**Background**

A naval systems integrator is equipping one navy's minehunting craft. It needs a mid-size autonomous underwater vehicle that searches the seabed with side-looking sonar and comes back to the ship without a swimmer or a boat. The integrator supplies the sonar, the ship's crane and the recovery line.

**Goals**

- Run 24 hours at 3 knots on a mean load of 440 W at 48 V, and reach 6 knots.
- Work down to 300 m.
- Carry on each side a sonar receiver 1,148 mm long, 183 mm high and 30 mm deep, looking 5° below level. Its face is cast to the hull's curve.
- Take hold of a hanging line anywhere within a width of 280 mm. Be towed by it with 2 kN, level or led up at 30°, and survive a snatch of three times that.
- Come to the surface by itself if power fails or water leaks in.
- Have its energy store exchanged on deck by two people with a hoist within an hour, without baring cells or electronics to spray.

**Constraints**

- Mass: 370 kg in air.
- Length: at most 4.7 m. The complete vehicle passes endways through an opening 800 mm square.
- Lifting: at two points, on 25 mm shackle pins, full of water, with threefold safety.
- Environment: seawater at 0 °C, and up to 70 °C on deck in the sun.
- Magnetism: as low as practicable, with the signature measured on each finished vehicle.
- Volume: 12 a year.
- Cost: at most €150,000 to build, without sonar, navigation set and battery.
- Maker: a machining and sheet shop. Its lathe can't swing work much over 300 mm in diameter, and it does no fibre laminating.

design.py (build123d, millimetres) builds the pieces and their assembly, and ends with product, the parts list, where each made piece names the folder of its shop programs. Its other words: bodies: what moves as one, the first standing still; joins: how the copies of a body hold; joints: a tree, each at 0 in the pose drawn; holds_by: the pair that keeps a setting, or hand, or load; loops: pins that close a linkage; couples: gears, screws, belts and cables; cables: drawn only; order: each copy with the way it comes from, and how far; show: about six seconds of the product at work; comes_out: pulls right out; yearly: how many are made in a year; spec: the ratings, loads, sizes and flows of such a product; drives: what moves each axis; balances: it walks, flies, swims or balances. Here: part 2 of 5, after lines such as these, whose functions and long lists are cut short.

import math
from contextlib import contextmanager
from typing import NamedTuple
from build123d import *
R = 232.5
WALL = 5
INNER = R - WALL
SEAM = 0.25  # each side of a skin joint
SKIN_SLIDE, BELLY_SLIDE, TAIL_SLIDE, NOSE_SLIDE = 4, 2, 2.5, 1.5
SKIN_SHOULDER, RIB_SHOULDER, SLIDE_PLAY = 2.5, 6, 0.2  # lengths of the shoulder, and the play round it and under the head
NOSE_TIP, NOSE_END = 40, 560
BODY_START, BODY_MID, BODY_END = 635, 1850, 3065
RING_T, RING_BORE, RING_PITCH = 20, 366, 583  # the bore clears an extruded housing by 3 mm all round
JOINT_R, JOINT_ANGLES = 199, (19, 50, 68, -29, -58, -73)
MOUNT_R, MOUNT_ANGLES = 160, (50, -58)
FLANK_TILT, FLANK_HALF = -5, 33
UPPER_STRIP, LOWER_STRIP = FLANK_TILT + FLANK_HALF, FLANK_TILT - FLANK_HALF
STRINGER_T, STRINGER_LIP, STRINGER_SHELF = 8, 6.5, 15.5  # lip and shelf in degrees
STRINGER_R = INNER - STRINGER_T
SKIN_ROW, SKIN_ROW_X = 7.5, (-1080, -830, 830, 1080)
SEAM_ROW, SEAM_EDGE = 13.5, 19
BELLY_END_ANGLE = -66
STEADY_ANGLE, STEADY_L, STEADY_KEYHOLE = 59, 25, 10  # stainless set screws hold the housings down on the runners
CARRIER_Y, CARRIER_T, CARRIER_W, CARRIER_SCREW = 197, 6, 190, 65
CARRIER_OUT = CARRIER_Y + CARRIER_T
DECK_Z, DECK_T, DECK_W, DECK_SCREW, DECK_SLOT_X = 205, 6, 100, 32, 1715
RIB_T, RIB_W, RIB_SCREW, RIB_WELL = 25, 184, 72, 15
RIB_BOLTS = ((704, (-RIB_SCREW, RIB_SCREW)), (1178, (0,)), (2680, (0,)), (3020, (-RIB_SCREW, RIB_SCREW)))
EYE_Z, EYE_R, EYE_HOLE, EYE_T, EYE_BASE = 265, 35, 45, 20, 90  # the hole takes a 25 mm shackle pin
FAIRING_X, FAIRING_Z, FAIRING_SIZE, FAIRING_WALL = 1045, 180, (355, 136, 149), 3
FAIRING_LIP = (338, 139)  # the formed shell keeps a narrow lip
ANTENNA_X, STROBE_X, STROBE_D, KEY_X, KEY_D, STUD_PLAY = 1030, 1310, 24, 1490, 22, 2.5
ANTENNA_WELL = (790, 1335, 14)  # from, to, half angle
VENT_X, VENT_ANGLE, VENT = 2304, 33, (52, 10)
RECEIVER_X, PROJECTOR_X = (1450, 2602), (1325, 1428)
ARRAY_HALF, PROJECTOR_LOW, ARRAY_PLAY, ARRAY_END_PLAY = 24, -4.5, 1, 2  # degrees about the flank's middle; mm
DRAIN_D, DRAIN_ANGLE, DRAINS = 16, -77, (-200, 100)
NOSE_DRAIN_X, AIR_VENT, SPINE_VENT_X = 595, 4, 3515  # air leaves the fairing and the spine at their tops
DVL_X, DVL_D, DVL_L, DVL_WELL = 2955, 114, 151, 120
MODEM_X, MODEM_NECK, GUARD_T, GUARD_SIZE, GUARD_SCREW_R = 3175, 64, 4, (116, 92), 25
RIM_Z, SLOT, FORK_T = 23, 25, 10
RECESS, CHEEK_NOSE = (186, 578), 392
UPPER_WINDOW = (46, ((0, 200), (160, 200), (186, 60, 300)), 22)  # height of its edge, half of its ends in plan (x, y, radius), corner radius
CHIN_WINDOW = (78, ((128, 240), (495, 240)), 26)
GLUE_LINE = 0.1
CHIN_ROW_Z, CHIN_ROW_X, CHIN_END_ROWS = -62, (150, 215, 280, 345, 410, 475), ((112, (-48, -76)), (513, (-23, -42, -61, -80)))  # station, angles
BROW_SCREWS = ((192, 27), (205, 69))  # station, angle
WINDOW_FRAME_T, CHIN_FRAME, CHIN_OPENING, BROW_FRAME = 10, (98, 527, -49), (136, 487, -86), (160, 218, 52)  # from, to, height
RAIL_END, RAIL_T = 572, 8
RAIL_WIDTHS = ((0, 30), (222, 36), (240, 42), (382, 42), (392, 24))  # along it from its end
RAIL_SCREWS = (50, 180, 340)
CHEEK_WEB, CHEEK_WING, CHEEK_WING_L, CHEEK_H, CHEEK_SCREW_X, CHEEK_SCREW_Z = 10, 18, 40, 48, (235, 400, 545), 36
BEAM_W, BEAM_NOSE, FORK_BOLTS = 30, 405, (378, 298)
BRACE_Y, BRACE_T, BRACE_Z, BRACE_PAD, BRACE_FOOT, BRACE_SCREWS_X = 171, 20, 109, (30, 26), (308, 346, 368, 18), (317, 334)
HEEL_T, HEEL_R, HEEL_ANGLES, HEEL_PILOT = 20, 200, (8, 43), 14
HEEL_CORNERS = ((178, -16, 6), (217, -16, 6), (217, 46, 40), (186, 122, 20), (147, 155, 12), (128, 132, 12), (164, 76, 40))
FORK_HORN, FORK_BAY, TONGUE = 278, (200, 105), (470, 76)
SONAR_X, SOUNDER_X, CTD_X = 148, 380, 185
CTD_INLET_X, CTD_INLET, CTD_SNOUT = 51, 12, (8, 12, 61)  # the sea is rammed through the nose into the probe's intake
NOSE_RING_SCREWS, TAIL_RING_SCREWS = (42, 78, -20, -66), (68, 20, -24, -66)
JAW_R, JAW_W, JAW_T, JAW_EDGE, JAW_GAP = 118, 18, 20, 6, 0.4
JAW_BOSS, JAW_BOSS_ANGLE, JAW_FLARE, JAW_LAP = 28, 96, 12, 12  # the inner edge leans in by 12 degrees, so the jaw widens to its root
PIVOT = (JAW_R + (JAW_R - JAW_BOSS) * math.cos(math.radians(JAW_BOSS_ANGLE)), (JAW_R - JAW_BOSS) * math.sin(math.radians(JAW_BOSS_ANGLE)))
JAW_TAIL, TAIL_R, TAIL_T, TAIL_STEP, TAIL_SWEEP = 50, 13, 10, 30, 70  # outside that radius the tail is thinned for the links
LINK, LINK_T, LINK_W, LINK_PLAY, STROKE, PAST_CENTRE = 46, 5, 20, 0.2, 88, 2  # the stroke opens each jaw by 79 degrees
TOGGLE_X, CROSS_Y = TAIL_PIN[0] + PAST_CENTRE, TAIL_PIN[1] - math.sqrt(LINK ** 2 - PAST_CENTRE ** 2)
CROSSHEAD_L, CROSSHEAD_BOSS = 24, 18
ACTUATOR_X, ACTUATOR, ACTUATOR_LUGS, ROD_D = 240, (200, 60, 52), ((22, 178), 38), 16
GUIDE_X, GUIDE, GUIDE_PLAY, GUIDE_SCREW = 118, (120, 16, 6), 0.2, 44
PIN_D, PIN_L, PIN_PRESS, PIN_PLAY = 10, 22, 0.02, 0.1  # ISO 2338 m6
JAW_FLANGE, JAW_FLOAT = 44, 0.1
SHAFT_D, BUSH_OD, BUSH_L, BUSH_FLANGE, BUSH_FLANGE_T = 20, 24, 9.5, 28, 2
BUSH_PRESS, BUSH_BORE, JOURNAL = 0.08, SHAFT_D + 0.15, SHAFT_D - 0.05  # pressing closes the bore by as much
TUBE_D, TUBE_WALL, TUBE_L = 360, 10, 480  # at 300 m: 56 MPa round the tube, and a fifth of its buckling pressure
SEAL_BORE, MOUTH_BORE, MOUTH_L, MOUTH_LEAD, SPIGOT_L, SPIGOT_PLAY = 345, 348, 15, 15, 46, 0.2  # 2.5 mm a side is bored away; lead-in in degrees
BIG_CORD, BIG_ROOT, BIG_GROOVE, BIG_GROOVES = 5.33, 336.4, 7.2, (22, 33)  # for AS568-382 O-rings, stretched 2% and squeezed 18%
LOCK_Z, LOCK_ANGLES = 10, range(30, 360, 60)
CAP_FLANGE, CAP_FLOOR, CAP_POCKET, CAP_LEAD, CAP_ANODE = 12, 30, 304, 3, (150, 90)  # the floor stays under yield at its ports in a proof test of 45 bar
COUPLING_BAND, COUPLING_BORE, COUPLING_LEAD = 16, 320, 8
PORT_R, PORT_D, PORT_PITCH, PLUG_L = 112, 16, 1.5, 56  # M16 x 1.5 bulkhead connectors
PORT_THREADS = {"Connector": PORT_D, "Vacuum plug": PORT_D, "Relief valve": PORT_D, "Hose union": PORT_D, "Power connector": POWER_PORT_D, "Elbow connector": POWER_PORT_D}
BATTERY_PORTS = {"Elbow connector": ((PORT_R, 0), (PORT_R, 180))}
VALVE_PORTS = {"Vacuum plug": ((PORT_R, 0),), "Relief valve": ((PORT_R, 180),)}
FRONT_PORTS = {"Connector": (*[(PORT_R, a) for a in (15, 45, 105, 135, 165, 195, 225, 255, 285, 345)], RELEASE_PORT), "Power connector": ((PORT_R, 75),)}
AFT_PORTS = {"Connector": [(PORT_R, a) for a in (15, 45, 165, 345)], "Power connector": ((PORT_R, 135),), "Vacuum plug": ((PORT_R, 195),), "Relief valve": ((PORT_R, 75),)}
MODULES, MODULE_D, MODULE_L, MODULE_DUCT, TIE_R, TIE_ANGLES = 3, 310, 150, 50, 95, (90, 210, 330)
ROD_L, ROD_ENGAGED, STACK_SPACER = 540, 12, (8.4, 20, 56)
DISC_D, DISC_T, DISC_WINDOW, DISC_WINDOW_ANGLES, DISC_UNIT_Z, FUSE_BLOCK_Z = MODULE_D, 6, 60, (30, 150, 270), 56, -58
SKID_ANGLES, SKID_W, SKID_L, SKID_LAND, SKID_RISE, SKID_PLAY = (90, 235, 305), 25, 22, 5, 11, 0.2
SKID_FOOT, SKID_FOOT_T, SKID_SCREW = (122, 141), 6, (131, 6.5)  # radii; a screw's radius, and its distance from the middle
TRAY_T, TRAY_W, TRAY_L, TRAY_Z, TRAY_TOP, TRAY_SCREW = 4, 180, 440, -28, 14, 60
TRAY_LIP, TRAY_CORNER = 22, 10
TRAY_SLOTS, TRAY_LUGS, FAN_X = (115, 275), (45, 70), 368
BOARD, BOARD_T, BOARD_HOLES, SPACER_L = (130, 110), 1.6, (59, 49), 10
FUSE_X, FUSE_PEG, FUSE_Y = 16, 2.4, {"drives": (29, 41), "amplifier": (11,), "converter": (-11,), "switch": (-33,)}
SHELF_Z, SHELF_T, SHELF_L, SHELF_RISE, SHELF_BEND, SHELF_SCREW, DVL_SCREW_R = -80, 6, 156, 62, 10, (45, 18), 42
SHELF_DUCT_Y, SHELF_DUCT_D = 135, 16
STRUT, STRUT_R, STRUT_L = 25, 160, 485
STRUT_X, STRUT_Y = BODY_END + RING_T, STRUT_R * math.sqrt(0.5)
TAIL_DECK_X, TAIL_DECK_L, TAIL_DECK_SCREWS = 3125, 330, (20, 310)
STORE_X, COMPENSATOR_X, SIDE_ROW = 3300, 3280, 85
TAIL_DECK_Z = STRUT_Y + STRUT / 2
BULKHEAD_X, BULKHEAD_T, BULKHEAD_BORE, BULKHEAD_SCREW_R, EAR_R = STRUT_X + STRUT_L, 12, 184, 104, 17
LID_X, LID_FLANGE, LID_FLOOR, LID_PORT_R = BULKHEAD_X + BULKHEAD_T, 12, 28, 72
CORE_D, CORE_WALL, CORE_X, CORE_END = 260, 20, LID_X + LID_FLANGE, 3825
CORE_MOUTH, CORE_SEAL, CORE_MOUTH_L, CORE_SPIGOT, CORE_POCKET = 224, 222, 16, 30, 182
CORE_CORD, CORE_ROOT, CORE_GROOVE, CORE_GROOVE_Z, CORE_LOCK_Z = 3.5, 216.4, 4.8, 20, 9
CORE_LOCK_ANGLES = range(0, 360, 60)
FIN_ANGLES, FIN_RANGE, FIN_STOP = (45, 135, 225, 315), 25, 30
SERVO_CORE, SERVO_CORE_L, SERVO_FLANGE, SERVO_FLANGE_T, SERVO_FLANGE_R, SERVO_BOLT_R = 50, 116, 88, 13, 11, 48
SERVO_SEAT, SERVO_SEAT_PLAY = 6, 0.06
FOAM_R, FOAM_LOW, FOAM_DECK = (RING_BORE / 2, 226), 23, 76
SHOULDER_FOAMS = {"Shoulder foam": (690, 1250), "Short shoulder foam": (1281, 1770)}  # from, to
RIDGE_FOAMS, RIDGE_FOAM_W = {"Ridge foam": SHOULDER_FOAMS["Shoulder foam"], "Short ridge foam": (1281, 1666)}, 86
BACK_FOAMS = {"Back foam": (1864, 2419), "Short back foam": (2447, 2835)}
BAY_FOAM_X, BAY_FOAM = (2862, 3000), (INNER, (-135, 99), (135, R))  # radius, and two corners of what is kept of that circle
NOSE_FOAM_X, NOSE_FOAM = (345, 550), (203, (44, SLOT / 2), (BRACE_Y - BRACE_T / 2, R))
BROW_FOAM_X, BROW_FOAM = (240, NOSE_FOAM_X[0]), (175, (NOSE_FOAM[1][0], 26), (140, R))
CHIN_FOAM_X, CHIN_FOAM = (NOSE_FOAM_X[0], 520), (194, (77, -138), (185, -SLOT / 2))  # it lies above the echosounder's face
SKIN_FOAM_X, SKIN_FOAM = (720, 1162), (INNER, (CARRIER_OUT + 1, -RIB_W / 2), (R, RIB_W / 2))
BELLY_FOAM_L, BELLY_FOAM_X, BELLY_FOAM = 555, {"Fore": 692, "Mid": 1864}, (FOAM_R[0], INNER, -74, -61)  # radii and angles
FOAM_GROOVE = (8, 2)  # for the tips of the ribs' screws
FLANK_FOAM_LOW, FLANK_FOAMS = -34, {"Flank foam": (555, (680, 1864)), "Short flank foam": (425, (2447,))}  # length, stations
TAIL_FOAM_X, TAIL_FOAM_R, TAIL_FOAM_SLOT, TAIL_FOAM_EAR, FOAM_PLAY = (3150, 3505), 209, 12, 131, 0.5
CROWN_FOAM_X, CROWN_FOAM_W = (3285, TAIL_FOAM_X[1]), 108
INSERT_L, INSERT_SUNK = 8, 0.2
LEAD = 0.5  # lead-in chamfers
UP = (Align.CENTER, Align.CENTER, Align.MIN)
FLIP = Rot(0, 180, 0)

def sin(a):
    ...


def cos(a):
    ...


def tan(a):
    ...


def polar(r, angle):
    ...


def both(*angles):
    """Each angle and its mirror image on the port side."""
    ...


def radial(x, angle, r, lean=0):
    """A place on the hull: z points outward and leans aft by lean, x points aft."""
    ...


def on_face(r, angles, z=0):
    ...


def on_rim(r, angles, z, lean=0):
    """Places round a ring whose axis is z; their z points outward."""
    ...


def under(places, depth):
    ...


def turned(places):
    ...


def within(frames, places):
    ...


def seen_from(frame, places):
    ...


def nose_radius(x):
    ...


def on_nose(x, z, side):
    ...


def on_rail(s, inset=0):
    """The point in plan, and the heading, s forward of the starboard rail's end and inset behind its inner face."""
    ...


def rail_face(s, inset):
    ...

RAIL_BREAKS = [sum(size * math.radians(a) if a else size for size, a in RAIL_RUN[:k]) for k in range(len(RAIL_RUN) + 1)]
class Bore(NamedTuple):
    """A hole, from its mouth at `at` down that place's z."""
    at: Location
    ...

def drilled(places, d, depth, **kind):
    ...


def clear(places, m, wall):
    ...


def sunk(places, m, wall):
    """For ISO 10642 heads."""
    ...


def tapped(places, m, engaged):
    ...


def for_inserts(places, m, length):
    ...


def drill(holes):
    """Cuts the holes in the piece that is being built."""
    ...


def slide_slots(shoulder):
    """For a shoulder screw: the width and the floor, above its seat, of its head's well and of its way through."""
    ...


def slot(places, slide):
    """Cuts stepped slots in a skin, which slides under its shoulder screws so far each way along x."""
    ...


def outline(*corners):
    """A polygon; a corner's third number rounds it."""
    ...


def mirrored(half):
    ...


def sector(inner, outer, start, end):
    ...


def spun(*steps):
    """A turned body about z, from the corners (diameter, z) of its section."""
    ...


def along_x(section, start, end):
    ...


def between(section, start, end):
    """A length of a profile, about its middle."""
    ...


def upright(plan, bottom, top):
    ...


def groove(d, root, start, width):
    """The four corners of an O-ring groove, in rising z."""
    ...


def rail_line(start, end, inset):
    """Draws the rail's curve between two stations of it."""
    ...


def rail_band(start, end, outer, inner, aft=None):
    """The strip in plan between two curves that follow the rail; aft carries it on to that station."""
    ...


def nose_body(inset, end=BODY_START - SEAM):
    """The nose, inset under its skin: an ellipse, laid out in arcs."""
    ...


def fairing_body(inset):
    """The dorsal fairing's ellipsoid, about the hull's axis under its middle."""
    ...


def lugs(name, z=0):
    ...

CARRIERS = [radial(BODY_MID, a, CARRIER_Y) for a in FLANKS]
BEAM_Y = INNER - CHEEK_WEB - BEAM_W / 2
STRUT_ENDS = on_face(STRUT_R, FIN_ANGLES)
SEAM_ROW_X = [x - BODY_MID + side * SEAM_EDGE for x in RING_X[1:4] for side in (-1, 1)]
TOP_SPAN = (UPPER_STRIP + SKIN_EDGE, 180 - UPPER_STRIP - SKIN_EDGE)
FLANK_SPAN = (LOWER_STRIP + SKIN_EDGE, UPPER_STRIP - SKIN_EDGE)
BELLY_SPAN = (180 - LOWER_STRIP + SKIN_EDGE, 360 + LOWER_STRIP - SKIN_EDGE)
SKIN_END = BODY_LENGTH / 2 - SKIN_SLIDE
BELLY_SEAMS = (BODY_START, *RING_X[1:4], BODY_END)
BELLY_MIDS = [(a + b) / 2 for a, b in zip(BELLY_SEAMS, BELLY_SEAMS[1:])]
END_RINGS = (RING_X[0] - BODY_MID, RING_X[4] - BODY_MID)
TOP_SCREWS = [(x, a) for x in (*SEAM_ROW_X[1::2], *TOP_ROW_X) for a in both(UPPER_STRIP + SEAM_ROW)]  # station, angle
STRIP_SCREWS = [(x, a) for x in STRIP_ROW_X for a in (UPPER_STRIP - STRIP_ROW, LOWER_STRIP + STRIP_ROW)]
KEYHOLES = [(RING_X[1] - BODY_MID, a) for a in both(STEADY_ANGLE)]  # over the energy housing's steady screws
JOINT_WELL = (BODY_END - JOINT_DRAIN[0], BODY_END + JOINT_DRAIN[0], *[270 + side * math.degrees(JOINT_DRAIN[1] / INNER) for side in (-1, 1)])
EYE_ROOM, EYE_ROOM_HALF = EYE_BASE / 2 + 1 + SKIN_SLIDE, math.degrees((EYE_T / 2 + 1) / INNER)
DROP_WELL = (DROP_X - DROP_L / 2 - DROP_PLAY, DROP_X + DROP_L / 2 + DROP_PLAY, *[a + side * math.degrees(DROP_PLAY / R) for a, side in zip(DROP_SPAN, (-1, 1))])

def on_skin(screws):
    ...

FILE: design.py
def fixed_and_sliding(screws, station=0):
    """A skin is fixed by the screws that are nearest to that station."""
    fixed = min((x for x, _ in screws), key=lambda x: abs(x - station))
    return [s for s in screws if s[0] == fixed], [s for s in screws if s[0] != fixed]


def screw_holes(screws, slide, station=0):
    fixed, sliding = fixed_and_sliding(screws, station)
    drill(sunk(on_skin(fixed), 5, WALL))
    slot(on_skin(sliding), slide)


def belly_screws(bay):
    rows = ((SKIN_ROW_X, LOWER_STRIP - SKIN_ROW), (SEAM_ROW_X, LOWER_STRIP - SEAM_ROW), (END_RINGS, BELLY_END_ANGLE))
    return [(x + BODY_MID - BELLY_MIDS[bay], a) for row, angle in rows for x in row for a in both(angle) if BELLY_SEAMS[bay] < x + BODY_MID < BELLY_SEAMS[bay + 1]]


def belly_ends(bay):
    """A panel's fixed end, which is the one further from the hull's middle, and its free end."""
    half, way = BELLY_SEAMS[bay + 1] - BELLY_MIDS[bay], math.copysign(1, BELLY_MIDS[bay] - BODY_MID)
    return way * (half - SEAM), way * (BELLY_SLIDE - half)


def window(start, end, low, high, middle=BODY_MID):
    """Cuts a skin between two stations and two angles, square to its face."""
    add(along_x(sector(INNER - 5, R + 5, low, high), start - middle, end - middle), mode=Mode.SUBTRACT)


def pierce(places, d):
    with Locations(*places):
        Cylinder(d / 2, 4 * WALL, mode=Mode.SUBTRACT)


def make_top_skin():
    with BuildPart() as skin:
        add(along_x(sector(INNER, R, *TOP_SPAN), -SKIN_END, SKIN_END))
        window(*ANTENNA_WELL[:2], 90 - ANTENNA_WELL[2], 90 + ANTENNA_WELL[2])
        for x in (BODY_START, BODY_END):
            window(x - EYE_ROOM, x + EYE_ROOM, 90 - EYE_ROOM_HALF, 90 + EYE_ROOM_HALF)
        pierce([radial(KEY_X - BODY_MID, 90, R)], KEY_D + 2 * STUD_PLAY)
        pierce(on_skin(KEYHOLES), STEADY_KEYHOLE)
        for a in both(VENT_ANGLE):
            with BuildSketch(Plane(radial(VENT_X - BODY_MID, a, R))):
                SlotOverall(*VENT)
            extrude(amount=2 * WALL, both=True, mode=Mode.SUBTRACT)
        screw_holes(TOP_SCREWS, SKIN_SLIDE)
    return skin.part


def make_flank_skin():
    with BuildPart() as skin:
        extrude(Plane.YZ.offset(SKIN_END) * sector(INNER, R, *FLANK_SPAN), -2 * SKIN_END)
        window(*RECEIVER_X, FLANK_TILT - ARRAY_HALF, FLANK_TILT + ARRAY_HALF)
        window(*PROJECTOR_X, FLANK_TILT + PROJECTOR_LOW, FLANK_TILT + ARRAY_HALF)
        pierce([radial(x - BODY_MID, FLANK_TILT + math.degrees(math.asin(v / (R - WALL / 2))), R) for x, row in RIB_BOLTS for v in row], RIB_WELL)
        screw_holes(STRIP_SCREWS, SKIN_SLIDE)
    return skin.part


def make_starboard_skin():
    return make_flank_skin()


def make_port_skin():
    with BuildPart() as skin:
        add(mirror(make_flank_skin(), Plane.XZ, mode=Mode.PRIVATE))
    return skin.part


def belly_panel(bay, drains=DRAINS):
    ends = belly_ends(bay)
    with BuildPart() as panel:
        add(along_x(sector(INNER, R, *BELLY_SPAN), *sorted(ends)))
        if drains:
            pierce([radial(x, a, R) for x in drains for a in both(DRAIN_ANGLE)], DRAIN_D)
        screw_holes(belly_screws(bay), BELLY_SLIDE, ends[0])
    return panel.part


def make_fore_belly_panel():
    return belly_panel(0)


def make_weight_belly_panel():
    """The gap round the drop weight drains its bay."""
    with BuildPart() as panel:
        add(belly_panel(1, ()))
        window(*DROP_WELL, BELLY_MIDS[1])
    return panel.part


def make_mid_belly_panel():
    return belly_panel(2)


def make_aft_belly_panel():
    """The Doppler log looks down through its well, whose walls are square to the skin."""
    rim = math.sqrt(INNER ** 2 - (DVL_WELL / 2) ** 2)
    with BuildPart() as panel:
        add(belly_panel(3))
        window(*JOINT_WELL, BELLY_MIDS[3])
        for depth in (rim - 10, R + 10):
            with BuildSketch(Plane.XY.offset(-depth)):
                with Locations((DVL_X - BELLY_MIDS[3], 0)):
                    Ellipse(DVL_WELL / 2 * depth / rim, DVL_WELL / 2, rotation=90)
        loft(ruled=True, mode=Mode.SUBTRACT)
    return panel.part


RIB_CROWN = INNER - CARRIER_OUT
RIB_SLOTS = slide_slots(RIB_SHOULDER)


def rib_outline():
    with BuildSketch() as sketch:
        with Locations((0, -CARRIER_OUT)):
            Circle(INNER)
        Rectangle(RIB_W, 2 * RIB_CROWN, align=(Align.CENTER, Align.MIN), mode=Mode.INTERSECT)
    return sketch.sketch


def make_skin_rib():
    """It is bonded to its skin, and slides with it on the array carrier."""
    with BuildPart() as rib:
        extrude(rib_outline(), RIB_T)
        for width, floor in RIB_SLOTS:
            with BuildSketch(Plane.XZ.offset(-floor)):
                with Locations(*[(v, RIB_T / 2) for v in (-RIB_SCREW, 0, RIB_SCREW)]):
                    SlotCenterToCenter(2 * SKIN_SLIDE, width, rotation=90)
            extrude(amount=floor - RIB_CROWN - 1, mode=Mode.SUBTRACT)
    return rib.part


FAIRING_VENT = drilled([Pos(0, 0, FAIRING_Z + FAIRING_SIZE[2])], AIR_VENT, FAIRING_WALL + 1)


def fairing_lip():
    with BuildSketch() as sketch:
        Ellipse(*FAIRING_LIP)
    return sketch.sketch


def make_dorsal_fairing():
    with BuildPart() as fairing:
        add(along_x(sector(R - 1, R + FAIRING_WALL, 45, 135), -FAIRING_SIZE[0], FAIRING_SIZE[0]))
        add(upright(fairing_lip(), 0, 2 * R), mode=Mode.INTERSECT)
        add(fairing_body(0))
        add(fairing_body(FAIRING_WALL), mode=Mode.SUBTRACT)
        Cylinder(R, 4 * FAIRING_SIZE[0], rotation=(0, 90, 0), mode=Mode.SUBTRACT)
        with Locations((STROBE_X - FAIRING_X, 0, R)):
            Cylinder(STROBE_D / 2 + STUD_PLAY, 100, align=UP, mode=Mode.SUBTRACT)
        drill(FAIRING_VENT)
    return fairing.part


def foam_section(end):
    """It steps down under the upper stringers, and is bonded to them."""
    with BuildSketch() as sketch:
        add(sector(*FOAM_R, FOAM_LOW, end))
        for a in both(UPPER_STRIP + STRINGER_SHELF / 2 - STRINGER_LIP / 2):
            reach = (STRINGER_SHELF + STRINGER_LIP) / 2 + 0.3
            add(sector(STRINGER_R, R, a - reach, a + reach), mode=Mode.SUBTRACT)
    return sketch.sketch


def make_shoulder_foam():
    return between(foam_section(FOAM_DECK), *SHOULDER_FOAMS["Shoulder foam"])


def make_short_shoulder_foam():
    return between(foam_section(FOAM_DECK), *SHOULDER_FOAMS["Short shoulder foam"])


def ridge_foam_section():
    """Between the energy housing and the top deck."""
    with BuildSketch() as sketch:
        Rectangle(RIDGE_FOAM_W, DECK_Z, align=(Align.CENTER, Align.MIN))
        Circle(FOAM_R[0], mode=Mode.SUBTRACT)
    return sketch.sketch


def make_ridge_foam():
    return between(ridge_foam_section(), *RIDGE_FOAMS["Ridge foam"])


def make_short_ridge_foam():
    return between(ridge_foam_section(), *RIDGE_FOAMS["Short ridge foam"])


def make_back_foam():
    return between(foam_section(180 - FOAM_LOW), *BACK_FOAMS["Back foam"])


def make_short_back_foam():
    return between(foam_section(180 - FOAM_LOW), *BACK_FOAMS["Short back foam"])


def flank_foam_section():
    """Between the housings and an array carrier, above the cable ducts."""
    with BuildSketch() as sketch:
        add(sector(FOAM_R[0], STRINGER_R - FOAM_PLAY, FLANK_FOAM_LOW, FOAM_LOW - 0.3))
        with Locations(Rot(0, 0, FLANK_TILT) * Pos(CARRIER_Y + 25, 0)):
            Rectangle(50, R, mode=Mode.SUBTRACT)
        with Locations(*[Rot(0, 0, FLANK_TILT) * Pos(CARRIER_Y, v) for v in (-RIB_SCREW, 0, RIB_SCREW)]):
            Rectangle(2 * FOAM_GROOVE[1], FOAM_GROOVE[0], mode=Mode.SUBTRACT)
    return sketch.sketch


def make_flank_foam():
    half = FLANK_FOAMS["Flank foam"][0] / 2
    return along_x(flank_foam_section(), -half, half)


def make_short_flank_foam():
    half = FLANK_FOAMS["Short flank foam"][0] / 2
    return along_x(flank_foam_section(), -half, half)


def foam_block(radius, low, high):
    with BuildSketch() as sketch:
        Circle(radius)
        with Locations(low):
            Rectangle(high[0] - low[0], high[1] - low[1], align=Align.MIN, mode=Mode.INTERSECT)
    return sketch.sketch


def make_nose_foam():
    return between(foam_block(*NOSE_FOAM), *NOSE_FOAM_X)


def make_brow_foam():
    return between(foam_block(*BROW_FOAM), *BROW_FOAM_X)


def make_chin_foam():
    return between(foam_block(*CHIN_FOAM), *CHIN_FOAM_X)


def make_skin_foam():
    """It is bonded to a flank skin between the two forward ribs, and lifts off with it."""
    return between(foam_block(*SKIN_FOAM), *SKIN_FOAM_X)


def make_belly_foam():
    return between(sector(*BELLY_FOAM), 0, BELLY_FOAM_L)


def make_bay_foam():
    """It lifts off with the top skin, which opens the navigation bay, the aft cap's plugs and the way of the aft eye's bolt."""
    return between(foam_block(*BAY_FOAM), *BAY_FOAM_X)


TAIL_FOAM_L, STRUT_GAP = TAIL_FOAM_X[1] - TAIL_FOAM_X[0], 2 * STRUT_Y - STRUT
DECK_FOAM = (round(STRUT_GAP - 2 * FOAM_PLAY), STRUT - FOAM_PLAY)
CROWN_FOAM = (TAIL_FOAM_R, (-CROWN_FOAM_W / 2, TAIL_DECK_Z + DECK_T), (CROWN_FOAM_W / 2, R))


def tail_foam_section():
    """It goes in from the side, between two struts, and leaves a slot on the axis for the cables."""
    with BuildSketch() as sketch:
        add(foam_block(TAIL_FOAM_R, (TAIL_FOAM_SLOT, -STRUT_GAP / 2), (R, STRUT_GAP / 2)))
        add(foam_block(TAIL_FOAM_R, (TAIL_DECK_Z + FOAM_PLAY, -TAIL_FOAM_EAR), (R, TAIL_FOAM_EAR)))
    return sketch.sketch


def make_tail_foam():
    return along_x(tail_foam_section(), -TAIL_FOAM_L / 2, TAIL_FOAM_L / 2)


def make_deck_foam():
    """Behind each tail deck, between its struts."""
    with BuildPart() as foam:
        Box(TAIL_FOAM_L, *DECK_FOAM)
    return foam.part


def make_crown_foam():
    return between(foam_block(*CROWN_FOAM), *CROWN_FOAM_X)


# ================================================================ nose
NOSE_RING_X = BODY_START - RING_T / 2
EYE_NOTCH = (EYE_BASE + 14, EYE_T + 2, 5)


def nose_screws(side):
    """Those that fix the upper (1) or lower (-1) shell to the nose ring."""
    return [radial(NOSE_RING_X, a, R) for a in both(*NOSE_RING_SCREWS) if sin(a) * side > 0]


def nose_slots(side):
    """Where that shell slides on the cheeks."""
    return [on_nose(x, side * CHEEK_SCREW_Z, flank) for x in CHEEK_SCREW_X for flank in (1, -1)]


def window_screws(rows, side):
    """Those on the starboard (1) or port (-1) side; rows of stations and angles."""
    return [on_nose(x, nose_radius(x) * sin(a), side) for x, a in rows]


def chin_screws(side):
    return [*[on_nose(x, CHIN_ROW_Z, side) for x in CHIN_ROW_X], *window_screws([(x, a) for x, row in CHIN_END_ROWS for a in row], side)]


BROW_PLACES = [p for side in (1, -1) for p in window_screws(BROW_SCREWS, side)]
UPPER_NOSE_HOLES = sunk(nose_screws(1) + BROW_PLACES, 5, WALL)


def window_plan(window, play=0.0):
    """Along the nose it lies just outside the skin, so that the window's edge is level there."""
    level, ends, corner = window
    middle = (ends[0][0] + ends[-1][0]) / 2
    shrunk = math.sqrt(1 - (level / R) ** 2)
    with BuildSketch() as sketch:
        with Locations((NOSE_END, 0)):
            Ellipse((NOSE_END - NOSE_TIP) * shrunk + 3, R * shrunk + 3)
        add(mirrored([(x + math.copysign(play, middle - x), *rest) for x, *rest in ends]), mode=Mode.INTERSECT)
        fillet([v for v in sketch.vertices() if abs(v.Y) > 100], corner + play)
    return sketch.sketch


def window_room(window, side, play=0.0):
    return upright(window_plan(window, 3 * play), *sorted((side * (window[0] + play), side * 2 * R)))


def nose_half(side):
    with BuildPart() as shell:
        add(nose_body(0))
        add(nose_body(WALL, BODY_START + 10), mode=Mode.SUBTRACT)
        split(bisect_by=Plane.XY.offset(side * RIM_Z), keep=Keep.TOP if side > 0 else Keep.BOTTOM)
    return shell.part


def make_upper_nose_shell():
    with BuildPart() as shell:
        add(nose_half(1))
        add(window_room(UPPER_WINDOW, 1), mode=Mode.SUBTRACT)
        with BuildSketch():
            with Locations((BODY_START, 0)):
                RectangleRounded(*EYE_NOTCH)
        extrude(amount=2 * R, mode=Mode.SUBTRACT)
        drill(UPPER_NOSE_HOLES)
        slot(nose_slots(1), NOSE_SLIDE)
    return shell.part


LOWER_NOSE_HOLES = [*sunk(nose_screws(-1) + chin_screws(1) + chin_screws(-1), 5, WALL), *drilled([radial(NOSE_DRAIN_X, 270, R)], 12, WALL + 1),
                    *drilled(window_screws([(CTD_INLET_X, -90)], 1), CTD_INLET, WALL + 2)]


def make_lower_nose_shell():
    with BuildPart() as shell:
        add(nose_half(-1))
        add(window_room(CHIN_WINDOW, -1), mode=Mode.SUBTRACT)
        drill(LOWER_NOSE_HOLES)
        slot(nose_slots(-1), NOSE_SLIDE)
    return shell.part


def make_upper_window():
    with BuildPart() as pane:
        add(nose_half(1))
        add(window_room(UPPER_WINDOW, 1, GLUE_LINE), mode=Mode.INTERSECT)
    return pane.part


def make_chin_window():
    with BuildPart() as pane:
        add(nose_half(-1))
        add(window_room(CHIN_WINDOW, -1, GLUE_LINE), mode=Mode.INTERSECT)
    return pane.part


def nose_lining():
    with BuildPart() as lining:
        add(nose_body(WALL))
        add(nose_body(WALL + WINDOW_FRAME_T, BODY_START + 10), mode=Mode.SUBTRACT)
    return lining.part


def beyond(start, end, level):
    """The room between two stations that lies further from the axis than that height."""
    with BuildPart() as room:
        with Locations((start, 0, level)):
            Box(end - start, 2 * R, R, align=(Align.MIN, Align.CENTER, Align.MIN if level > 0 else Align.MAX))
    return room.part


def make_starboard_chin_frame():
    """It is screwed inside the shell, and the window is bonded onto its ledge."""
    with BuildPart() as frame:
        add(nose_lining())
        add(beyond(*CHIN_FRAME), mode=Mode.INTERSECT)
        add(beyond(*CHIN_OPENING), mode=Mode.SUBTRACT)
        split(bisect_by=Plane.XZ.offset(-SEAM), keep=Keep.BOTTOM)
        drill(for_inserts(under(chin_screws(1), WALL), 5, WINDOW_FRAME_T))
    return frame.part


def make_port_chin_frame():
    with BuildPart() as frame:
        add(mirror(make_starboard_chin_frame(), Plane.XZ, mode=Mode.PRIVATE))
    return frame.part


def make_brow_frame():
    """Backs the upper window's aft edge."""
    with BuildPart() as frame:
        add(nose_lining())
        add(beyond(*BROW_FRAME), mode=Mode.INTERSECT)
        drill(for_inserts(under(BROW_PLACES, WALL), 5, WINDOW_FRAME_T))
    return frame.part


RAIL_SCREW_PLACES = [rail_face(s, -RAIL_T) for s in RAIL_SCREWS]
RAIL_HOLES = sunk(RAIL_SCREW_PLACES, 6, RAIL_T)


def make_side_rail():
    step = rail_face(sum(s for s, _ in RAIL_WIDTHS[-2:]) / 2, -RAIL_T / 2)
    widths = ((-20, RAIL_WIDTHS[0][1]), *RAIL_WIDTHS[1:], (RAIL_BREAKS[-1] + 20, RAIL_WIDTHS[-1][1]))
    edge = [((step.inverse() * rail_face(s, -RAIL_T / 2)).position.X, w / 2) for s, w in widths]
    with BuildPart() as rail:
        add(upright(rail_band(0, RAIL_BREAKS[-1], -RAIL_T, 0), -RIM_Z, RIM_Z))
        extrude(step * mirrored(edge), 200, both=True, mode=Mode.INTERSECT)
        drill(RAIL_HOLES)
    return rail.part


CHEEK_INSERTS = under([on_nose(x, side * CHEEK_SCREW_Z, 1) for side in (1, -1) for x in CHEEK_SCREW_X], WALL)


def make_cheek():
    """The floor of a rail's recess; its wings take the shells' screws."""
    web, aft = RIM_Z - SEAM, BODY_START - RING_T - SEAM
    land = math.degrees(web / R)
    with BuildPart() as wing:
        with Locations(*[(x, 0, web) for x in CHEEK_SCREW_X]):
            Box(CHEEK_WING_L, 2 * R + 10, CHEEK_H - web, align=UP)
        add(upright(rail_band(0, CHEEK_NOSE, -WALL, CHEEK_WING, aft), 0, R), mode=Mode.INTERSECT)
        add(nose_body(WALL, BODY_START + 10), mode=Mode.INTERSECT)
        drill(for_inserts(CHEEK_INSERTS[:len(CHEEK_SCREW_X)], 5, INSERT_L + 2))
    with BuildPart() as cheek:
        add(wing.part)
        mirror(about=Plane.XY)
        add(upright(rail_band(0, CHEEK_NOSE, 0, CHEEK_WEB, aft), -web, web))
        add(along_x(sector(INNER, R, -land, land), RECESS[1], BODY_START - SEAM))
        drill(clear(under(RAIL_SCREW_PLACES, RAIL_T), 6, CHEEK_WEB))
    return cheek.part


BEAM_MID, BEAM_END = CHEEK_WEB + BEAM_W / 2, BODY_START - RING_T - HEEL_T
FORK_BOLT_XY = [on_rail(s, BEAM_MID)[:2] for s in FORK_BOLTS]
BEAM_HOLES = [*clear([Pos(x, y, SLOT / 2) for x, y in FORK_BOLT_XY], 8, SLOT), *tapped(under(RAIL_SCREW_PLACES, RAIL_T + CHEEK_WEB), 6, 13),
              *tapped([Pos(BEAM_END, BEAM_Y, 0) * Rot(0, 90, 0)], 10, 21), *tapped([Pos(x, BRACE_Y, SLOT / 2) for x in BRACE_SCREWS_X], 8, SLOT)]


def beam_outline():
    return rail_band(0, BEAM_NOSE, CHEEK_WEB, CHEEK_WEB + BEAM_W, BEAM_END)


def make_nose_beam():
    """Leads the tow load from the pincers to the nose ring."""
    with BuildPart() as beam:
        add(upright(beam_outline(), -SLOT / 2, SLOT / 2))
        drill(BEAM_HOLES)
    return beam.part


BRACE_FEET = [Pos(x, SLOT / 2 + BRACE_FOOT[3], BRACE_T / 2) * Rot(-90, 0, 0) for x in BRACE_SCREWS_X]
BRACE_HOLES = [*clear(BRACE_FEET, 8, BRACE_FOOT[3]), *tapped([Pos(BEAM_END, BRACE_Z, BRACE_T / 2) * Rot(0, 90, 0)], 10, 21)]


def brace_outline():
    toe, instep, heel, height = BRACE_FOOT
    ring, low, high = BEAM_END, BRACE_Z - BRACE_PAD[1] / 2, BRACE_Z + BRACE_PAD[1] / 2
    return outline((toe, SLOT / 2), (heel, SLOT / 2), (ring - BRACE_PAD[0], low, 20), (ring, low), (ring, high), (ring - BRACE_PAD[0] - 10, high, 20),
                   (instep, SLOT / 2 + height, 10), (toe, SLOT / 2 + height, 3))


def make_nose_brace():
    """With its beam it makes a triangle, for a line that leads up to a deck."""
    with BuildPart() as brace:
        extrude(brace_outline(), BRACE_T, dir=(0, 0, 1))
        drill(BRACE_HOLES)
    return brace.part


def heel_screws(side):
    return [Pos(side * y, z, HEEL_T) for y, z in ((BEAM_Y, 0), (BRACE_Y, BRACE_Z))]


def heel_holes(side):
    """Of the starboard (1) or port (-1) heel; its pilot hole hangs it on the head of one of the nose ring's screws."""
    bolts, pilot = ([both(a)[side < 0] for a in angles] for angles in (HEEL_ANGLES, JOINT_ANGLES[:1]))
    return [*sunk(heel_screws(side), 10, HEEL_T), *clear(on_face(HEEL_R, bolts, HEEL_T), 10, HEEL_T),
            *drilled(on_face(JOINT_R, pilot, HEEL_T), HEEL_PILOT, HEEL_T + 1, sink=HEEL_PILOT + 2)]

def heel_outline(side):
    return outline(*[(side * y, z, radius) for y, z, radius in HEEL_CORNERS])


def make_starboard_heel():
    """Ends a beam and its brace. The whole nose hangs on the two bolts of each heel, which lie open once the upper shell is off."""
    with BuildPart() as heel:
        extrude(heel_outline(1), HEEL_T, dir=(0, 0, 1))
        drill(heel_holes(1))
    return heel.part


def make_port_heel():
    with BuildPart() as heel:
        add(mirror(make_starboard_heel(), Plane.YZ, mode=Mode.PRIVATE))
    return heel.part


GUIDES = [Pos(GUIDE_X, side * (CROSSHEAD_BOSS / 2 + GUIDE_PLAY + GUIDE[1] / 2), 0) for side in (1, -1)]
GUIDE_SCREWS = [Pos(k * GUIDE_SCREW, 0, GUIDE[2]) for k in (-1, 0, 1)]
GUIDE_HOLES = sunk(GUIDE_SCREWS, 5, GUIDE[2])


def make_crosshead_guide():
    """Two on each fork plate take the crosshead's side load, 4 mm from their feet."""
    with BuildPart() as guide:
        Box(*GUIDE, align=UP)
        drill(GUIDE_HOLES)
    return guide.part


FORK_SCREWS = [Pos(x, side * y, FORK_T) for x, y in (PIVOT, *FORK_BOLT_XY) for side in (1, -1)]
ACTUATOR_FEET = [Pos(x, side * ACTUATOR_LUGS[1], 0) for x in ACTUATOR_LUGS[0] for side in (1, -1)]
UNDERSIDE = Rot(180, 0, 0)
GUIDE_TAPS = tapped(under(within(GUIDES, GUIDE_SCREWS), GUIDE[2] - FORK_T), 5, FORK_T)
UPPER_FORK_HOLES = [*sunk(FORK_SCREWS, 8, FORK_T), *GUIDE_TAPS, *tapped(within([Pos(SONAR_X, 0, FORK_T)], lugs("Obstacle sonar")), 5, FORK_T)]
LOWER_FORK_HOLES = [
    *tapped(FORK_SCREWS, 8, FORK_T),
    *tapped(within([Pos(ACTUATOR_X, 0, FORK_T)], ACTUATOR_FEET), 5, FORK_T),
    *GUIDE_TAPS,
    *tapped([Pos(x, 0, FORK_T) * p for name, x in (("Echosounder", SOUNDER_X), ("CTD probe", CTD_X)) for p in lugs(name)], 5, FORK_T),
]


def fork_outline(lower):
    """Its front edge is flush with the nose; the lower one runs on aft as a tongue."""
    level = (SLOT + FORK_T) / 2 + 1
    tip = NOSE_END - (NOSE_END - NOSE_TIP) * math.sqrt(1 - (level / R) ** 2)
    edge = [(x, math.sqrt(nose_radius(x) ** 2 - level ** 2)) for x in (44, 52, 66, 86, 112, 146, RECESS[0])]
    inner = CHEEK_WEB + BEAM_W
    horn = on_rail(FORK_HORN, inner)[:2]
    back = [(horn[0], TONGUE[1]), TONGUE, (TONGUE[0], 0)] if lower else [on_rail(CHEEK_NOSE, inner)[:2], FORK_BAY, (FORK_BAY[0], 0)]
    with BuildSketch() as sketch:
        with BuildLine():
            Spline((tip, 0), *edge, tangents=[(0, 1), (1, 0.46)])
            Line(edge[-1], on_rail(CHEEK_NOSE + 2, CHEEK_WEB + SEAM)[:2])
            rail_line(FORK_HORN, CHEEK_NOSE + 2, CHEEK_WEB + SEAM)
            Polyline(on_rail(FORK_HORN, CHEEK_WEB + SEAM)[:2], horn, *back)
            mirror(about=Plane.XZ)
        make_face()
    return sketch.sketch


def make_upper_fork_plate():
    with BuildPart() as plate:
        extrude(fork_outline(False), FORK_T, dir=(0, 0, 1))
        drill(UPPER_FORK_HOLES)
    return plate.part


def make_lower_fork_plate():
    with BuildPart() as plate:
        extrude(fork_outline(True), FORK_T, dir=(0, 0, 1))
        drill(LOWER_FORK_HOLES)
    return plate.part


JAW_HOLES = [*drilled([Pos(0, 0, JAW_T / 2)], BUSH_OD, JAW_T + 1, reamed=True), *drilled([Pos(JAW_TAIL, 0, JAW_T / 2)], PIN_D + PIN_PLAY, JAW_T + 1, reamed=True)]
LAP_Y, JAW_PULL = JAW_LAP + JAW_GAP - PIVOT[1], Pos(JAW_W - PIVOT[0], -PIVOT[1], JAW_T / 4)


def jaw_outline():
    """The starboard jaw about its pivot: half of the bail, the boss, and the tail that the toggle works."""
    inner, tip = JAW_R - JAW_W, -JAW_LAP - PIVOT[1]
    outer_centre, inner_centre = (Vector(centre) - Vector(PIVOT) for centre in ((JAW_R, 0), (JAW_W + inner * cos(JAW_FLARE), -inner * sin(JAW_FLARE))))
    tips = [(c.X - math.sqrt(r ** 2 - (tip - c.Y) ** 2), tip) for c, r in ((inner_centre, inner), (outer_centre, JAW_R))]
    reach = inner_centre.length
    throat = polar(JAW_BOSS, math.degrees(math.atan2(inner_centre.Y, inner_centre.X) - math.acos((reach ** 2 + JAW_BOSS ** 2 - inner ** 2) / (2 * reach * JAW_BOSS))))
    spread = math.degrees(math.acos((JAW_BOSS - TAIL_R) / JAW_TAIL))
    tail = [(JAW_TAIL + TAIL_R * cos(a), TAIL_R * sin(a)) for a in (spread, 0, -spread)]
    with BuildSketch() as sketch:
        with BuildLine():
            Line(*tips)
            RadiusArc(tips[1], polar(JAW_BOSS, JAW_BOSS_ANGLE), JAW_R)
            RadiusArc(polar(JAW_BOSS, JAW_BOSS_ANGLE), polar(JAW_BOSS, spread), JAW_BOSS)
            Line(polar(JAW_BOSS, spread), tail[0])
            ThreePointArc(*tail)
            Line(tail[2], polar(JAW_BOSS, -spread))
            RadiusArc(polar(JAW_BOSS, -spread), throat, JAW_BOSS)
            RadiusArc(tips[0], throat, inner)
        make_face()
        fillet(sketch.vertices().sort_by_distance((*throat, 0))[0], 8)
    return sketch.sketch


def make_jaw():
    """The two tips are halved and lap, so that the line lies on both."""
    with BuildPart() as jaw:
        add(upright(jaw_outline(), -JAW_T / 2, JAW_T / 2))
        fillet(jaw.edges().filter_by(Plane.XY), JAW_EDGE)
        for side in (1, -1):
            add(upright(sector(TAIL_STEP, 2 * JAW_TAIL, -TAIL_SWEEP, TAIL_SWEEP), *sorted((side * TAIL_T / 2, side * JAW_T))), mode=Mode.SUBTRACT)
        with Locations((0, LAP_Y, JAW_GAP / 2)):
            Box(JAW_R, 3 * JAW_LAP, JAW_T, align=Align.MAX, mode=Mode.SUBTRACT)
        drill(JAW_HOLES)
    return jaw.part


POST_BORE = 8.2


def make_jaw_post():
    with BuildPart() as post:
        Cylinder(JOURNAL / 2, SLOT, align=UP)
        chamfer(post.edges().filter_by(GeomType.CIRCLE), LEAD)
        Hole(POST_BORE / 2)
    return post.part


JAW_FLANGE_T = (SLOT - JAW_T) / 2 - JAW_FLOAT


def bush_section(flange, t):
    return [(flange, t), (flange, 0), (BUSH_OD + BUSH_PRESS, 0), (BUSH_OD + BUSH_PRESS, LEAD - BUSH_L), (BUSH_OD - 2 * LEAD, -BUSH_L)]


def flanged_bush(flange, t):
    with BuildPart() as bush:
        add(spun((BUSH_BORE + 2 * LEAD, t), *bush_section(flange, t), (BUSH_BORE, -BUSH_L), (BUSH_BORE, t - LEAD)))
    return bush.part


def make_bush():
    """For the fin shafts; a gear or collar over its flange keeps it from creeping out."""
    return flanged_bush(BUSH_FLANGE, BUSH_FLANGE_T)


def make_jaw_bush():
    """Its wide flange fills the gap to the fork plate, and takes the jaw's tilt: 8 MPa in a tow that leads up at 30 degrees."""
    return flanged_bush(JAW_FLANGE, JAW_FLANGE_T)


ROD_STUD = 14
CROSSHEAD_PINS = drilled([Pos(0, side * CROSS_Y, JAW_T / 2) for side in (1, -1)], PIN_D + PIN_PLAY, JAW_T + 1, reamed=True)
CROSSHEAD_STUD = tapped([Pos(CROSSHEAD_L / 2, 0, 0) * Rot(0, 90, 0)], 8, ROD_STUD)


def crosshead_outline():
    with BuildSketch() as sketch:
        SlotCenterToCenter(2 * CROSS_Y, CROSSHEAD_L, rotation=90)
    return sketch.sketch


def make_crosshead():
    """Its boss runs between the guides, and each wing between two links."""
    with BuildPart() as crosshead:
        extrude(crosshead_outline(), TAIL_T / 2, both=True)
        Box(CROSSHEAD_L, CROSSHEAD_BOSS, JAW_T)
        drill(CROSSHEAD_PINS + CROSSHEAD_STUD)
    return crosshead.part


LINK_HOLES = drilled([Pos(x, 0, LINK_T) for x in (0, LINK)], PIN_D - PIN_PRESS, LINK_T + 1, reamed=True)


def link_outline():
    with BuildSketch() as sketch:
        with Locations((LINK / 2, 0)):
            SlotCenterToCenter(LINK, LINK_W)
    return sketch.sketch


def make_toggle_link():
    """Two on each side. With the jaws shut they stand just past centre, so that a pull on the bail presses the rod against its end stop."""
    with BuildPart() as link:
        extrude(link_outline(), LINK_T)
        drill(LINK_HOLES)
    return link.part


# ================================================================ pressure housings
def spigot(shoulder, way=1):
    """The section of a spigot with its two O-ring grooves, from its shoulder to its tip."""
    mouth, seal = MOUTH_BORE - SPIGOT_PLAY, SEAL_BORE - SPIGOT_PLAY
    steps = [(mouth, 0), (mouth, MOUTH_L - 1), (seal, MOUTH_L - 1), *[c for z in BIG_GROOVES for c in groove(seal, BIG_ROOT, z, BIG_GROOVE)],
             (seal, SPIGOT_L - 1), (seal - 2, SPIGOT_L)]
    return [(d, shoulder + way * z) for d, z in steps]


def lock_holes(z):
    return tapped(on_rim((MOUTH_BORE - SPIGOT_PLAY) / 2, LOCK_ANGLES, z), 5, 6)


SEAL_DEPTH, MOUTH_END = SPIGOT_L + 2, MOUTH_L + (MOUTH_BORE - SEAL_BORE) / 2 / tan(MOUTH_LEAD)
TUBE_HOLES = sunk([p for z in (LOCK_Z, TUBE_L - LOCK_Z) for p in on_rim(TUBE_D / 2, LOCK_ANGLES, z)], 5, TUBE_WALL)


def make_housing_tube():
    """The O-rings pass the screw holes with 0.5 mm to spare, and are squeezed only on the lead-in behind them."""
    end = [(MOUTH_BORE + 2 * LEAD, 0), (MOUTH_BORE, LEAD), (MOUTH_BORE, MOUTH_L), (SEAL_BORE, MOUTH_END), (SEAL_BORE, SEAL_DEPTH), (TUBE_D - 2 * TUBE_WALL, SEAL_DEPTH)]
    with BuildPart() as tube:
        add(spun((TUBE_D, TUBE_L), (TUBE_D, 0), *end, *[(d, TUBE_L - z) for d, z in reversed(end)]))
        drill(TUBE_HOLES)
    return tube.part


COUPLING_HOLES = [h for side in (1, -1) for h in lock_holes(side * (COUPLING_BAND / 2 + LOCK_Z))]


def make_coupling():
    """Its bore centres the skids at the free ends of the trays and the battery stack."""
    half = COUPLING_BAND / 2
    bore = [(COUPLING_BORE + 2 * COUPLING_LEAD, half + SPIGOT_L), (COUPLING_BORE, half + SPIGOT_L - COUPLING_LEAD)]
    with BuildPart() as coupling:
        add(spun(*reversed(spigot(-half, -1)), (TUBE_D, -half), (TUBE_D, half), *spigot(half), *bore, *[(d, -z) for d, z in reversed(bore)]))
        drill(COUPLING_HOLES)
    return coupling.part


CAP_L = CAP_FLANGE + SPIGOT_L
CAP_ANODE_SEAT = Pos(*polar(*CAP_ANODE), 0) * FLIP
CAP_FACE_HOLES = [*tapped(turned(on_face(MOUNT_R, both(*MOUNT_ANGLES))), 8, 15), *tapped([CAP_ANODE_SEAT], 5, 8)]
TIE_RODS = on_face(TIE_R, TIE_ANGLES, CAP_FLOOR)
TRAY_BOLTS = [Pos(side * TRAY_SCREW, 0, 0) for side in (1, -1)]
BATTERY_CAP_HOLES, ELECTRONICS_CAP_HOLES = tapped(TIE_RODS, 8, ROD_ENGAGED), tapped(under(TRAY_BOLTS, -CAP_FLOOR), 6, 12)


def port_seats(spots):
    return turned([Pos(*polar(*spot), 0) for spot in spots])


def port_holes(ports, floor):
    return [Bore(seat, PORT_THREADS[fitting] - PORT_PITCH, floor + 8, PORT_THREADS[fitting], floor + 4) for fitting, spots in ports.items() for seat in port_seats(spots)]


def end_cap(ports, floor_holes):
    rim = [(TUBE_D - 2 * CAP_LEAD, 0), (TUBE_D, CAP_LEAD), (TUBE_D, CAP_FLANGE)]
    with BuildPart() as cap:
        add(spun((0, 0), *rim, *spigot(CAP_FLANGE), (CAP_POCKET, CAP_L), (CAP_POCKET, CAP_FLOOR), (0, CAP_FLOOR)))
        for fitting, spots in ports.items():
            with Locations(*[polar(*p) for p in spots]):
                Hole(PORT_THREADS[fitting] / 2)
        drill([*lock_holes(CAP_FLANGE + LOCK_Z), *CAP_FACE_HOLES, *floor_holes])
    return cap.part


def make_battery_cap():
    return end_cap(BATTERY_PORTS, BATTERY_CAP_HOLES)


def make_valve_cap():
    return end_cap(VALVE_PORTS, [])


def make_electronics_front_cap():
    return end_cap(FRONT_PORTS, ELECTRONICS_CAP_HOLES)


def make_electronics_aft_cap():
    return end_cap(AFT_PORTS, ELECTRONICS_CAP_HOLES)


RACK_SEATS = [Pos(*polar(PORT_R, a), DISC_T) * Rot(0, 0, a + 90) for a in DISC_WINDOW_ANGLES]
DISC_UNITS = {"Contactor": Pos(0, DISC_UNIT_Z, 0) * FLIP, "Fuse block": Pos(0, FUSE_BLOCK_Z, 0) * FLIP}
SKID_SEATS = [Rot(0, 0, a) * Pos(0, 0, DISC_T) for a in SKID_ANGLES]
SKID_SCREWS = [Pos(SKID_SCREW[0], side * SKID_SCREW[1], 0) for side in (1, -1)]
DISC_HOLES = [*clear(on_face(TIE_R, TIE_ANGLES, DISC_T), 8, DISC_T), *tapped(under(TRAY_BOLTS, -DISC_T), 6, DISC_T),
              *tapped(within(SKID_SEATS, SKID_SCREWS), 5, DISC_T),
              *tapped(within(RACK_SEATS, lugs("Rack plug")) + [seat * p for name, seat in DISC_UNITS.items() for p in lugs(name)], 5, DISC_T)]


def disc_outline():
    with BuildSketch() as sketch:
        Circle(DISC_D / 2)
        Circle(MODULE_DUCT / 2, mode=Mode.SUBTRACT)
        with Locations(*on_face(PORT_R, DISC_WINDOW_ANGLES)):
            Circle(DISC_WINDOW / 2, mode=Mode.SUBTRACT)
    return sketch.sketch


def make_centring_disc():
    """At the free end of the battery stack or a tray; its skids come to rest in the coupling."""
    with BuildPart() as disc:
        extrude(disc_outline(), DISC_T)
        drill(DISC_HOLES)
    return disc.part


SKID_R = math.sqrt((COUPLING_BORE / 2 - SKID_PLAY) ** 2 - (SKID_W / 2) ** 2)
SKID_HOLES = clear(under(SKID_SCREWS, -SKID_FOOT_T), 5, SKID_FOOT_T)


def skid_outline():
    toe, instep = SKID_FOOT
    return outline((toe, 0), (SKID_R, 0), (SKID_R, SKID_LAND, 5), (SKID_R - SKID_RISE, SKID_L, 2), (instep, SKID_L, 2), (instep, SKID_FOOT_T, 2), (toe, SKID_FOOT_T))


def make_skid():
    """Two ride on the tube's floor, and keep all metal 2 mm off its seal bore. They run 10 mm low, and their noses and the coupling's mouth catch 19."""
    with BuildPart() as skid:
        extrude(Plane.XZ * skid_outline(), SKID_W / 2, both=True)
        drill(SKID_HOLES)
    return skid.part


def channel(length, rise, t, bend, lean=0):
    """A bent sheet's section: a base of that outside length on y = 0, about x = 0, and two flanges that lean out."""
    heel = length / 2 - t * tan((90 - lean) / 2)
    top = (length / 2 + rise * sin(lean), rise * cos(lean))
    half = [(length / 2, 0, bend + t), top, (top[0] - t * cos(lean), top[1] + t * sin(lean)), (heel, t, bend)]
    return outline(*half, *[(-x, *rest) for x, *rest in reversed(half)])


TRAY_BEND, TRAY_RISE = 5, TRAY_TOP - TRAY_Z + TRAY_T
BOARD_SPOTS = [Pos(i * BOARD_HOLES[0], j * BOARD_HOLES[1], 0) for i in (1, -1) for j in (1, -1)]
TRAY_HOLES = [
    *tapped([Pos(x + i * TRAY_LUGS[0], j * TRAY_LUGS[1], TRAY_T) for x in TRAY_SLOTS for i in (1, -1) for j in (1, -1)], 4, TRAY_T),
    *tapped(within([Pos(FAN_X, 0, TRAY_T)], lugs("Fan")), 4, TRAY_T),
    *tapped(within([Pos(TRAY_SLOTS[0], 0, TRAY_T)], BOARD_SPOTS), 3, TRAY_T),
    *clear([Pos(0, side * TRAY_SCREW, TRAY_T - TRAY_Z) * Rot(0, -90, 0) for side in (1, -1)], 6, TRAY_T),
    *clear([Pos(TRAY_L, side * TRAY_SCREW, TRAY_T - TRAY_Z) * Rot(0, 90, 0) for side in (1, -1)], 6, TRAY_T),
]


def make_tray():
    """Slides out with its cap, which parts the rack connectors between the two; its lips keep its sag under 3 mm.
    Its fan carries the units' heat to the tube's wall, which the sea cools."""
    with BuildPart() as tray:
        extrude(Plane.XZ * Pos(TRAY_L / 2, 0) * channel(TRAY_L, TRAY_RISE, TRAY_T, TRAY_BEND), TRAY_W / 2 - TRAY_CORNER, both=True)
        add(along_x(channel(TRAY_W, TRAY_LIP, TRAY_T, TRAY_BEND), TRAY_CORNER, TRAY_L - TRAY_CORNER))
        drill(TRAY_HOLES)
    return tray.part


def bare_board():
    with BuildPart() as board:
        with BuildSketch():
            Rectangle(*BOARD)
            with Locations(*BOARD_SPOTS):
                Circle(1.6, mode=Mode.SUBTRACT)
        extrude(amount=BOARD_T)
    return board.part


def make_power_board():
    with BuildPart() as board:
        add(bare_board())
        with Locations(*[(FUSE_X, y) for row in FUSE_Y.values() for y in row]):
            Hole(FUSE_PEG / 2)
    return board.part


def make_safety_board():
    return bare_board()


SHELF_W = 2 * (CARRIER_Y - SHELF_Z * sin(FLANK_TILT)) / cos(FLANK_TILT)
SHELF_AT = Pos(DVL_X, 0, SHELF_Z)
SHELF_BOLTS = [carrier * Pos(DVL_X - BODY_MID + i * SHELF_SCREW[0], down * SHELF_SCREW[1], 0) for carrier, down in zip(CARRIERS, (1, -1)) for i in (1, -1)]
DVL_SCREWS = on_face(DVL_SCREW_R, FIN_ANGLES, SHELF_T)
SHELF_HOLES = [*tapped(seen_from(SHELF_AT, SHELF_BOLTS), 6, SHELF_T), *sunk(DVL_SCREWS, 6, SHELF_T),
               *tapped(lugs("Inertial unit", SHELF_T), 5, SHELF_T), *drilled([Pos(0, SHELF_DUCT_Y, SHELF_T)], SHELF_DUCT_D, SHELF_T + 1)]


def make_navigation_shelf():
    """One bracket for the inertial unit and the Doppler log, between the array carriers."""
    with BuildPart() as shelf:
        add(along_x(channel(SHELF_W, SHELF_RISE, SHELF_T, SHELF_BEND, -FLANK_TILT), -SHELF_L / 2, SHELF_L / 2))
        drill(SHELF_HOLES)
    return shelf.part


# ================================================================ tail frame
STRUT_HOLES = [*tapped([Rot(0, -90, 0), Pos(STRUT_L, 0, 0) * Rot(0, 90, 0)], 10, 20),
               *tapped([Pos(TAIL_DECK_X - STRUT_X + x, 0, STRUT / 2) for x in TAIL_DECK_SCREWS], 6, 14)]


def make_strut():
    with BuildPart() as strut:
        Box(STRUT_L, STRUT, STRUT, align=(Align.MIN, Align.CENTER, Align.CENTER))
        drill(STRUT_HOLES)
    return strut.part


TAIL_DECK_BOLTS = [Pos(x, side * STRUT_Y, DECK_T) for x in TAIL_DECK_SCREWS for side in (1, -1)]
TAIL_UNITS = {name: Pos(x - TAIL_DECK_X, y, DECK_T) * Rot(0, 0, turn) for name, x, y, turn in (
    ("Modem", MODEM_X, 0, 180), ("Store dock", STORE_X, -SIDE_ROW, 180), ("Charge socket", STORE_X, SIDE_ROW, 180), ("Compensator", COMPENSATOR_X, 0, 0))}
ANODE_SPOTS = within([Pos(STORE_X - TAIL_DECK_X, SIDE_ROW, DECK_T)], lugs("Store dock"))
TAIL_DECK_HOLES = [*clear(TAIL_DECK_BOLTS, 6, DECK_T), *tapped([at * p for name, at in TAIL_UNITS.items() for p in lugs(name)] + ANODE_SPOTS, 5, DECK_T)]


def tail_deck_outline():
    with BuildSketch() as sketch:
        with Locations((TAIL_DECK_L / 2, 0)):
            RectangleRounded(TAIL_DECK_L, 2 * TAIL_DECK_Z, 8)
        with Locations((TAIL_DECK_L * 0.62, 0)):
            RectangleRounded(160, 50, 20, mode=Mode.SUBTRACT)
    return sketch.sketch


def make_tail_deck():
    with BuildPart() as deck:
        extrude(tail_deck_outline(), DECK_T)
        drill(TAIL_DECK_HOLES)
    return deck.part


LID_BOLTS = on_face(BULKHEAD_SCREW_R, range(30, 360, 60))
BULKHEAD_HOLES = [*clear(turned(LID_BOLTS), 8, BULKHEAD_T), *clear(turned(STRUT_ENDS), 10, BULKHEAD_T)]


def bulkhead_outline():
    with BuildSketch() as sketch:
        Circle(CORE_D / 2)
        with PolarLocations(STRUT_R - 30, 4, FIN_ANGLES[0]):
            SlotCenterToCenter(60, 2 * EAR_R)
        fillet([v for v in sketch.vertices() if abs(math.hypot(v.X, v.Y) - CORE_D / 2) < 0.01 and abs(v.Y) > 1], 20)
        Circle(BULKHEAD_BORE / 2, mode=Mode.SUBTRACT)
    return sketch.sketch


def make_tail_bulkhead():
    with BuildPart() as bulkhead:
        extrude(bulkhead_outline(), BULKHEAD_T)
        drill(BULKHEAD_HOLES)
    return bulkhead.part


# ================================================================ fin core
def core_spigot(shoulder, way=1):
    mouth, seal = CORE_MOUTH - SPIGOT_PLAY, CORE_SEAL - SPIGOT_PLAY
    steps = [(mouth, 0), (mouth, CORE_MOUTH_L - 1), (seal, CORE_MOUTH_L - 1), *groove(seal, CORE_ROOT, CORE_GROOVE_Z, CORE_GROOVE), (seal, CORE_SPIGOT - 1), (seal - 2, CORE_SPIGOT)]
    return [(d, shoulder + way * z) for d, z in steps]


def core_lock_holes(z):
    return tapped(on_rim((CORE_MOUTH - SPIGOT_PLAY) / 2, CORE_LOCK_ANGLES, z), 5, 8)


LID_PORTS = {"Hose union": ((LID_PORT_R, 0),), "Power connector": ((LID_PORT_R, 90),), "Vacuum plug": ((LID_PORT_R, 180),), "Connector": ((LID_PORT_R, 270),)}
SERVO_BOLTS = on_face(SERVO_BOLT_R, (45, 135, 225, 315))
SERVO_SEAT_AT = Pos(0, 0, LID_FLOOR - SERVO_SEAT) * Rot(0, 0, FIN_ANGLES[0])
LID_SECTION = [(CORE_D - 1, 0), (CORE_D - 1, LID_FLANGE), *core_spigot(LID_FLANGE)]
LID_HOLES = [*core_lock_holes(LID_FLANGE + CORE_LOCK_Z), *tapped(turned(LID_BOLTS), 8, 13), *tapped(within([SERVO_SEAT_AT], SERVO_BOLTS), 8, 12), *tapped([FLIP], 5, 8),
             *port_holes(LID_PORTS, LID_FLOOR)]


def servo_flange_outline(play=0.0):
    with BuildSketch() as sketch:
        RectangleRounded(SERVO_FLANGE - play, SERVO_FLANGE - play, SERVO_FLANGE_R)
    return sketch.sketch


def make_core_lid():
    """Its square seat locates the servo core and takes its torque."""
    with BuildPart() as lid:
        add(spun((0, 0), *LID_SECTION, (CORE_POCKET, LID_FLANGE + CORE_SPIGOT), (CORE_POCKET, LID_FLOOR), (0, LID_FLOOR)))
        extrude(SERVO_SEAT_AT * servo_flange_outline(), SERVO_SEAT, mode=Mode.SUBTRACT)
        drill(LID_HOLES)
    return lid.part
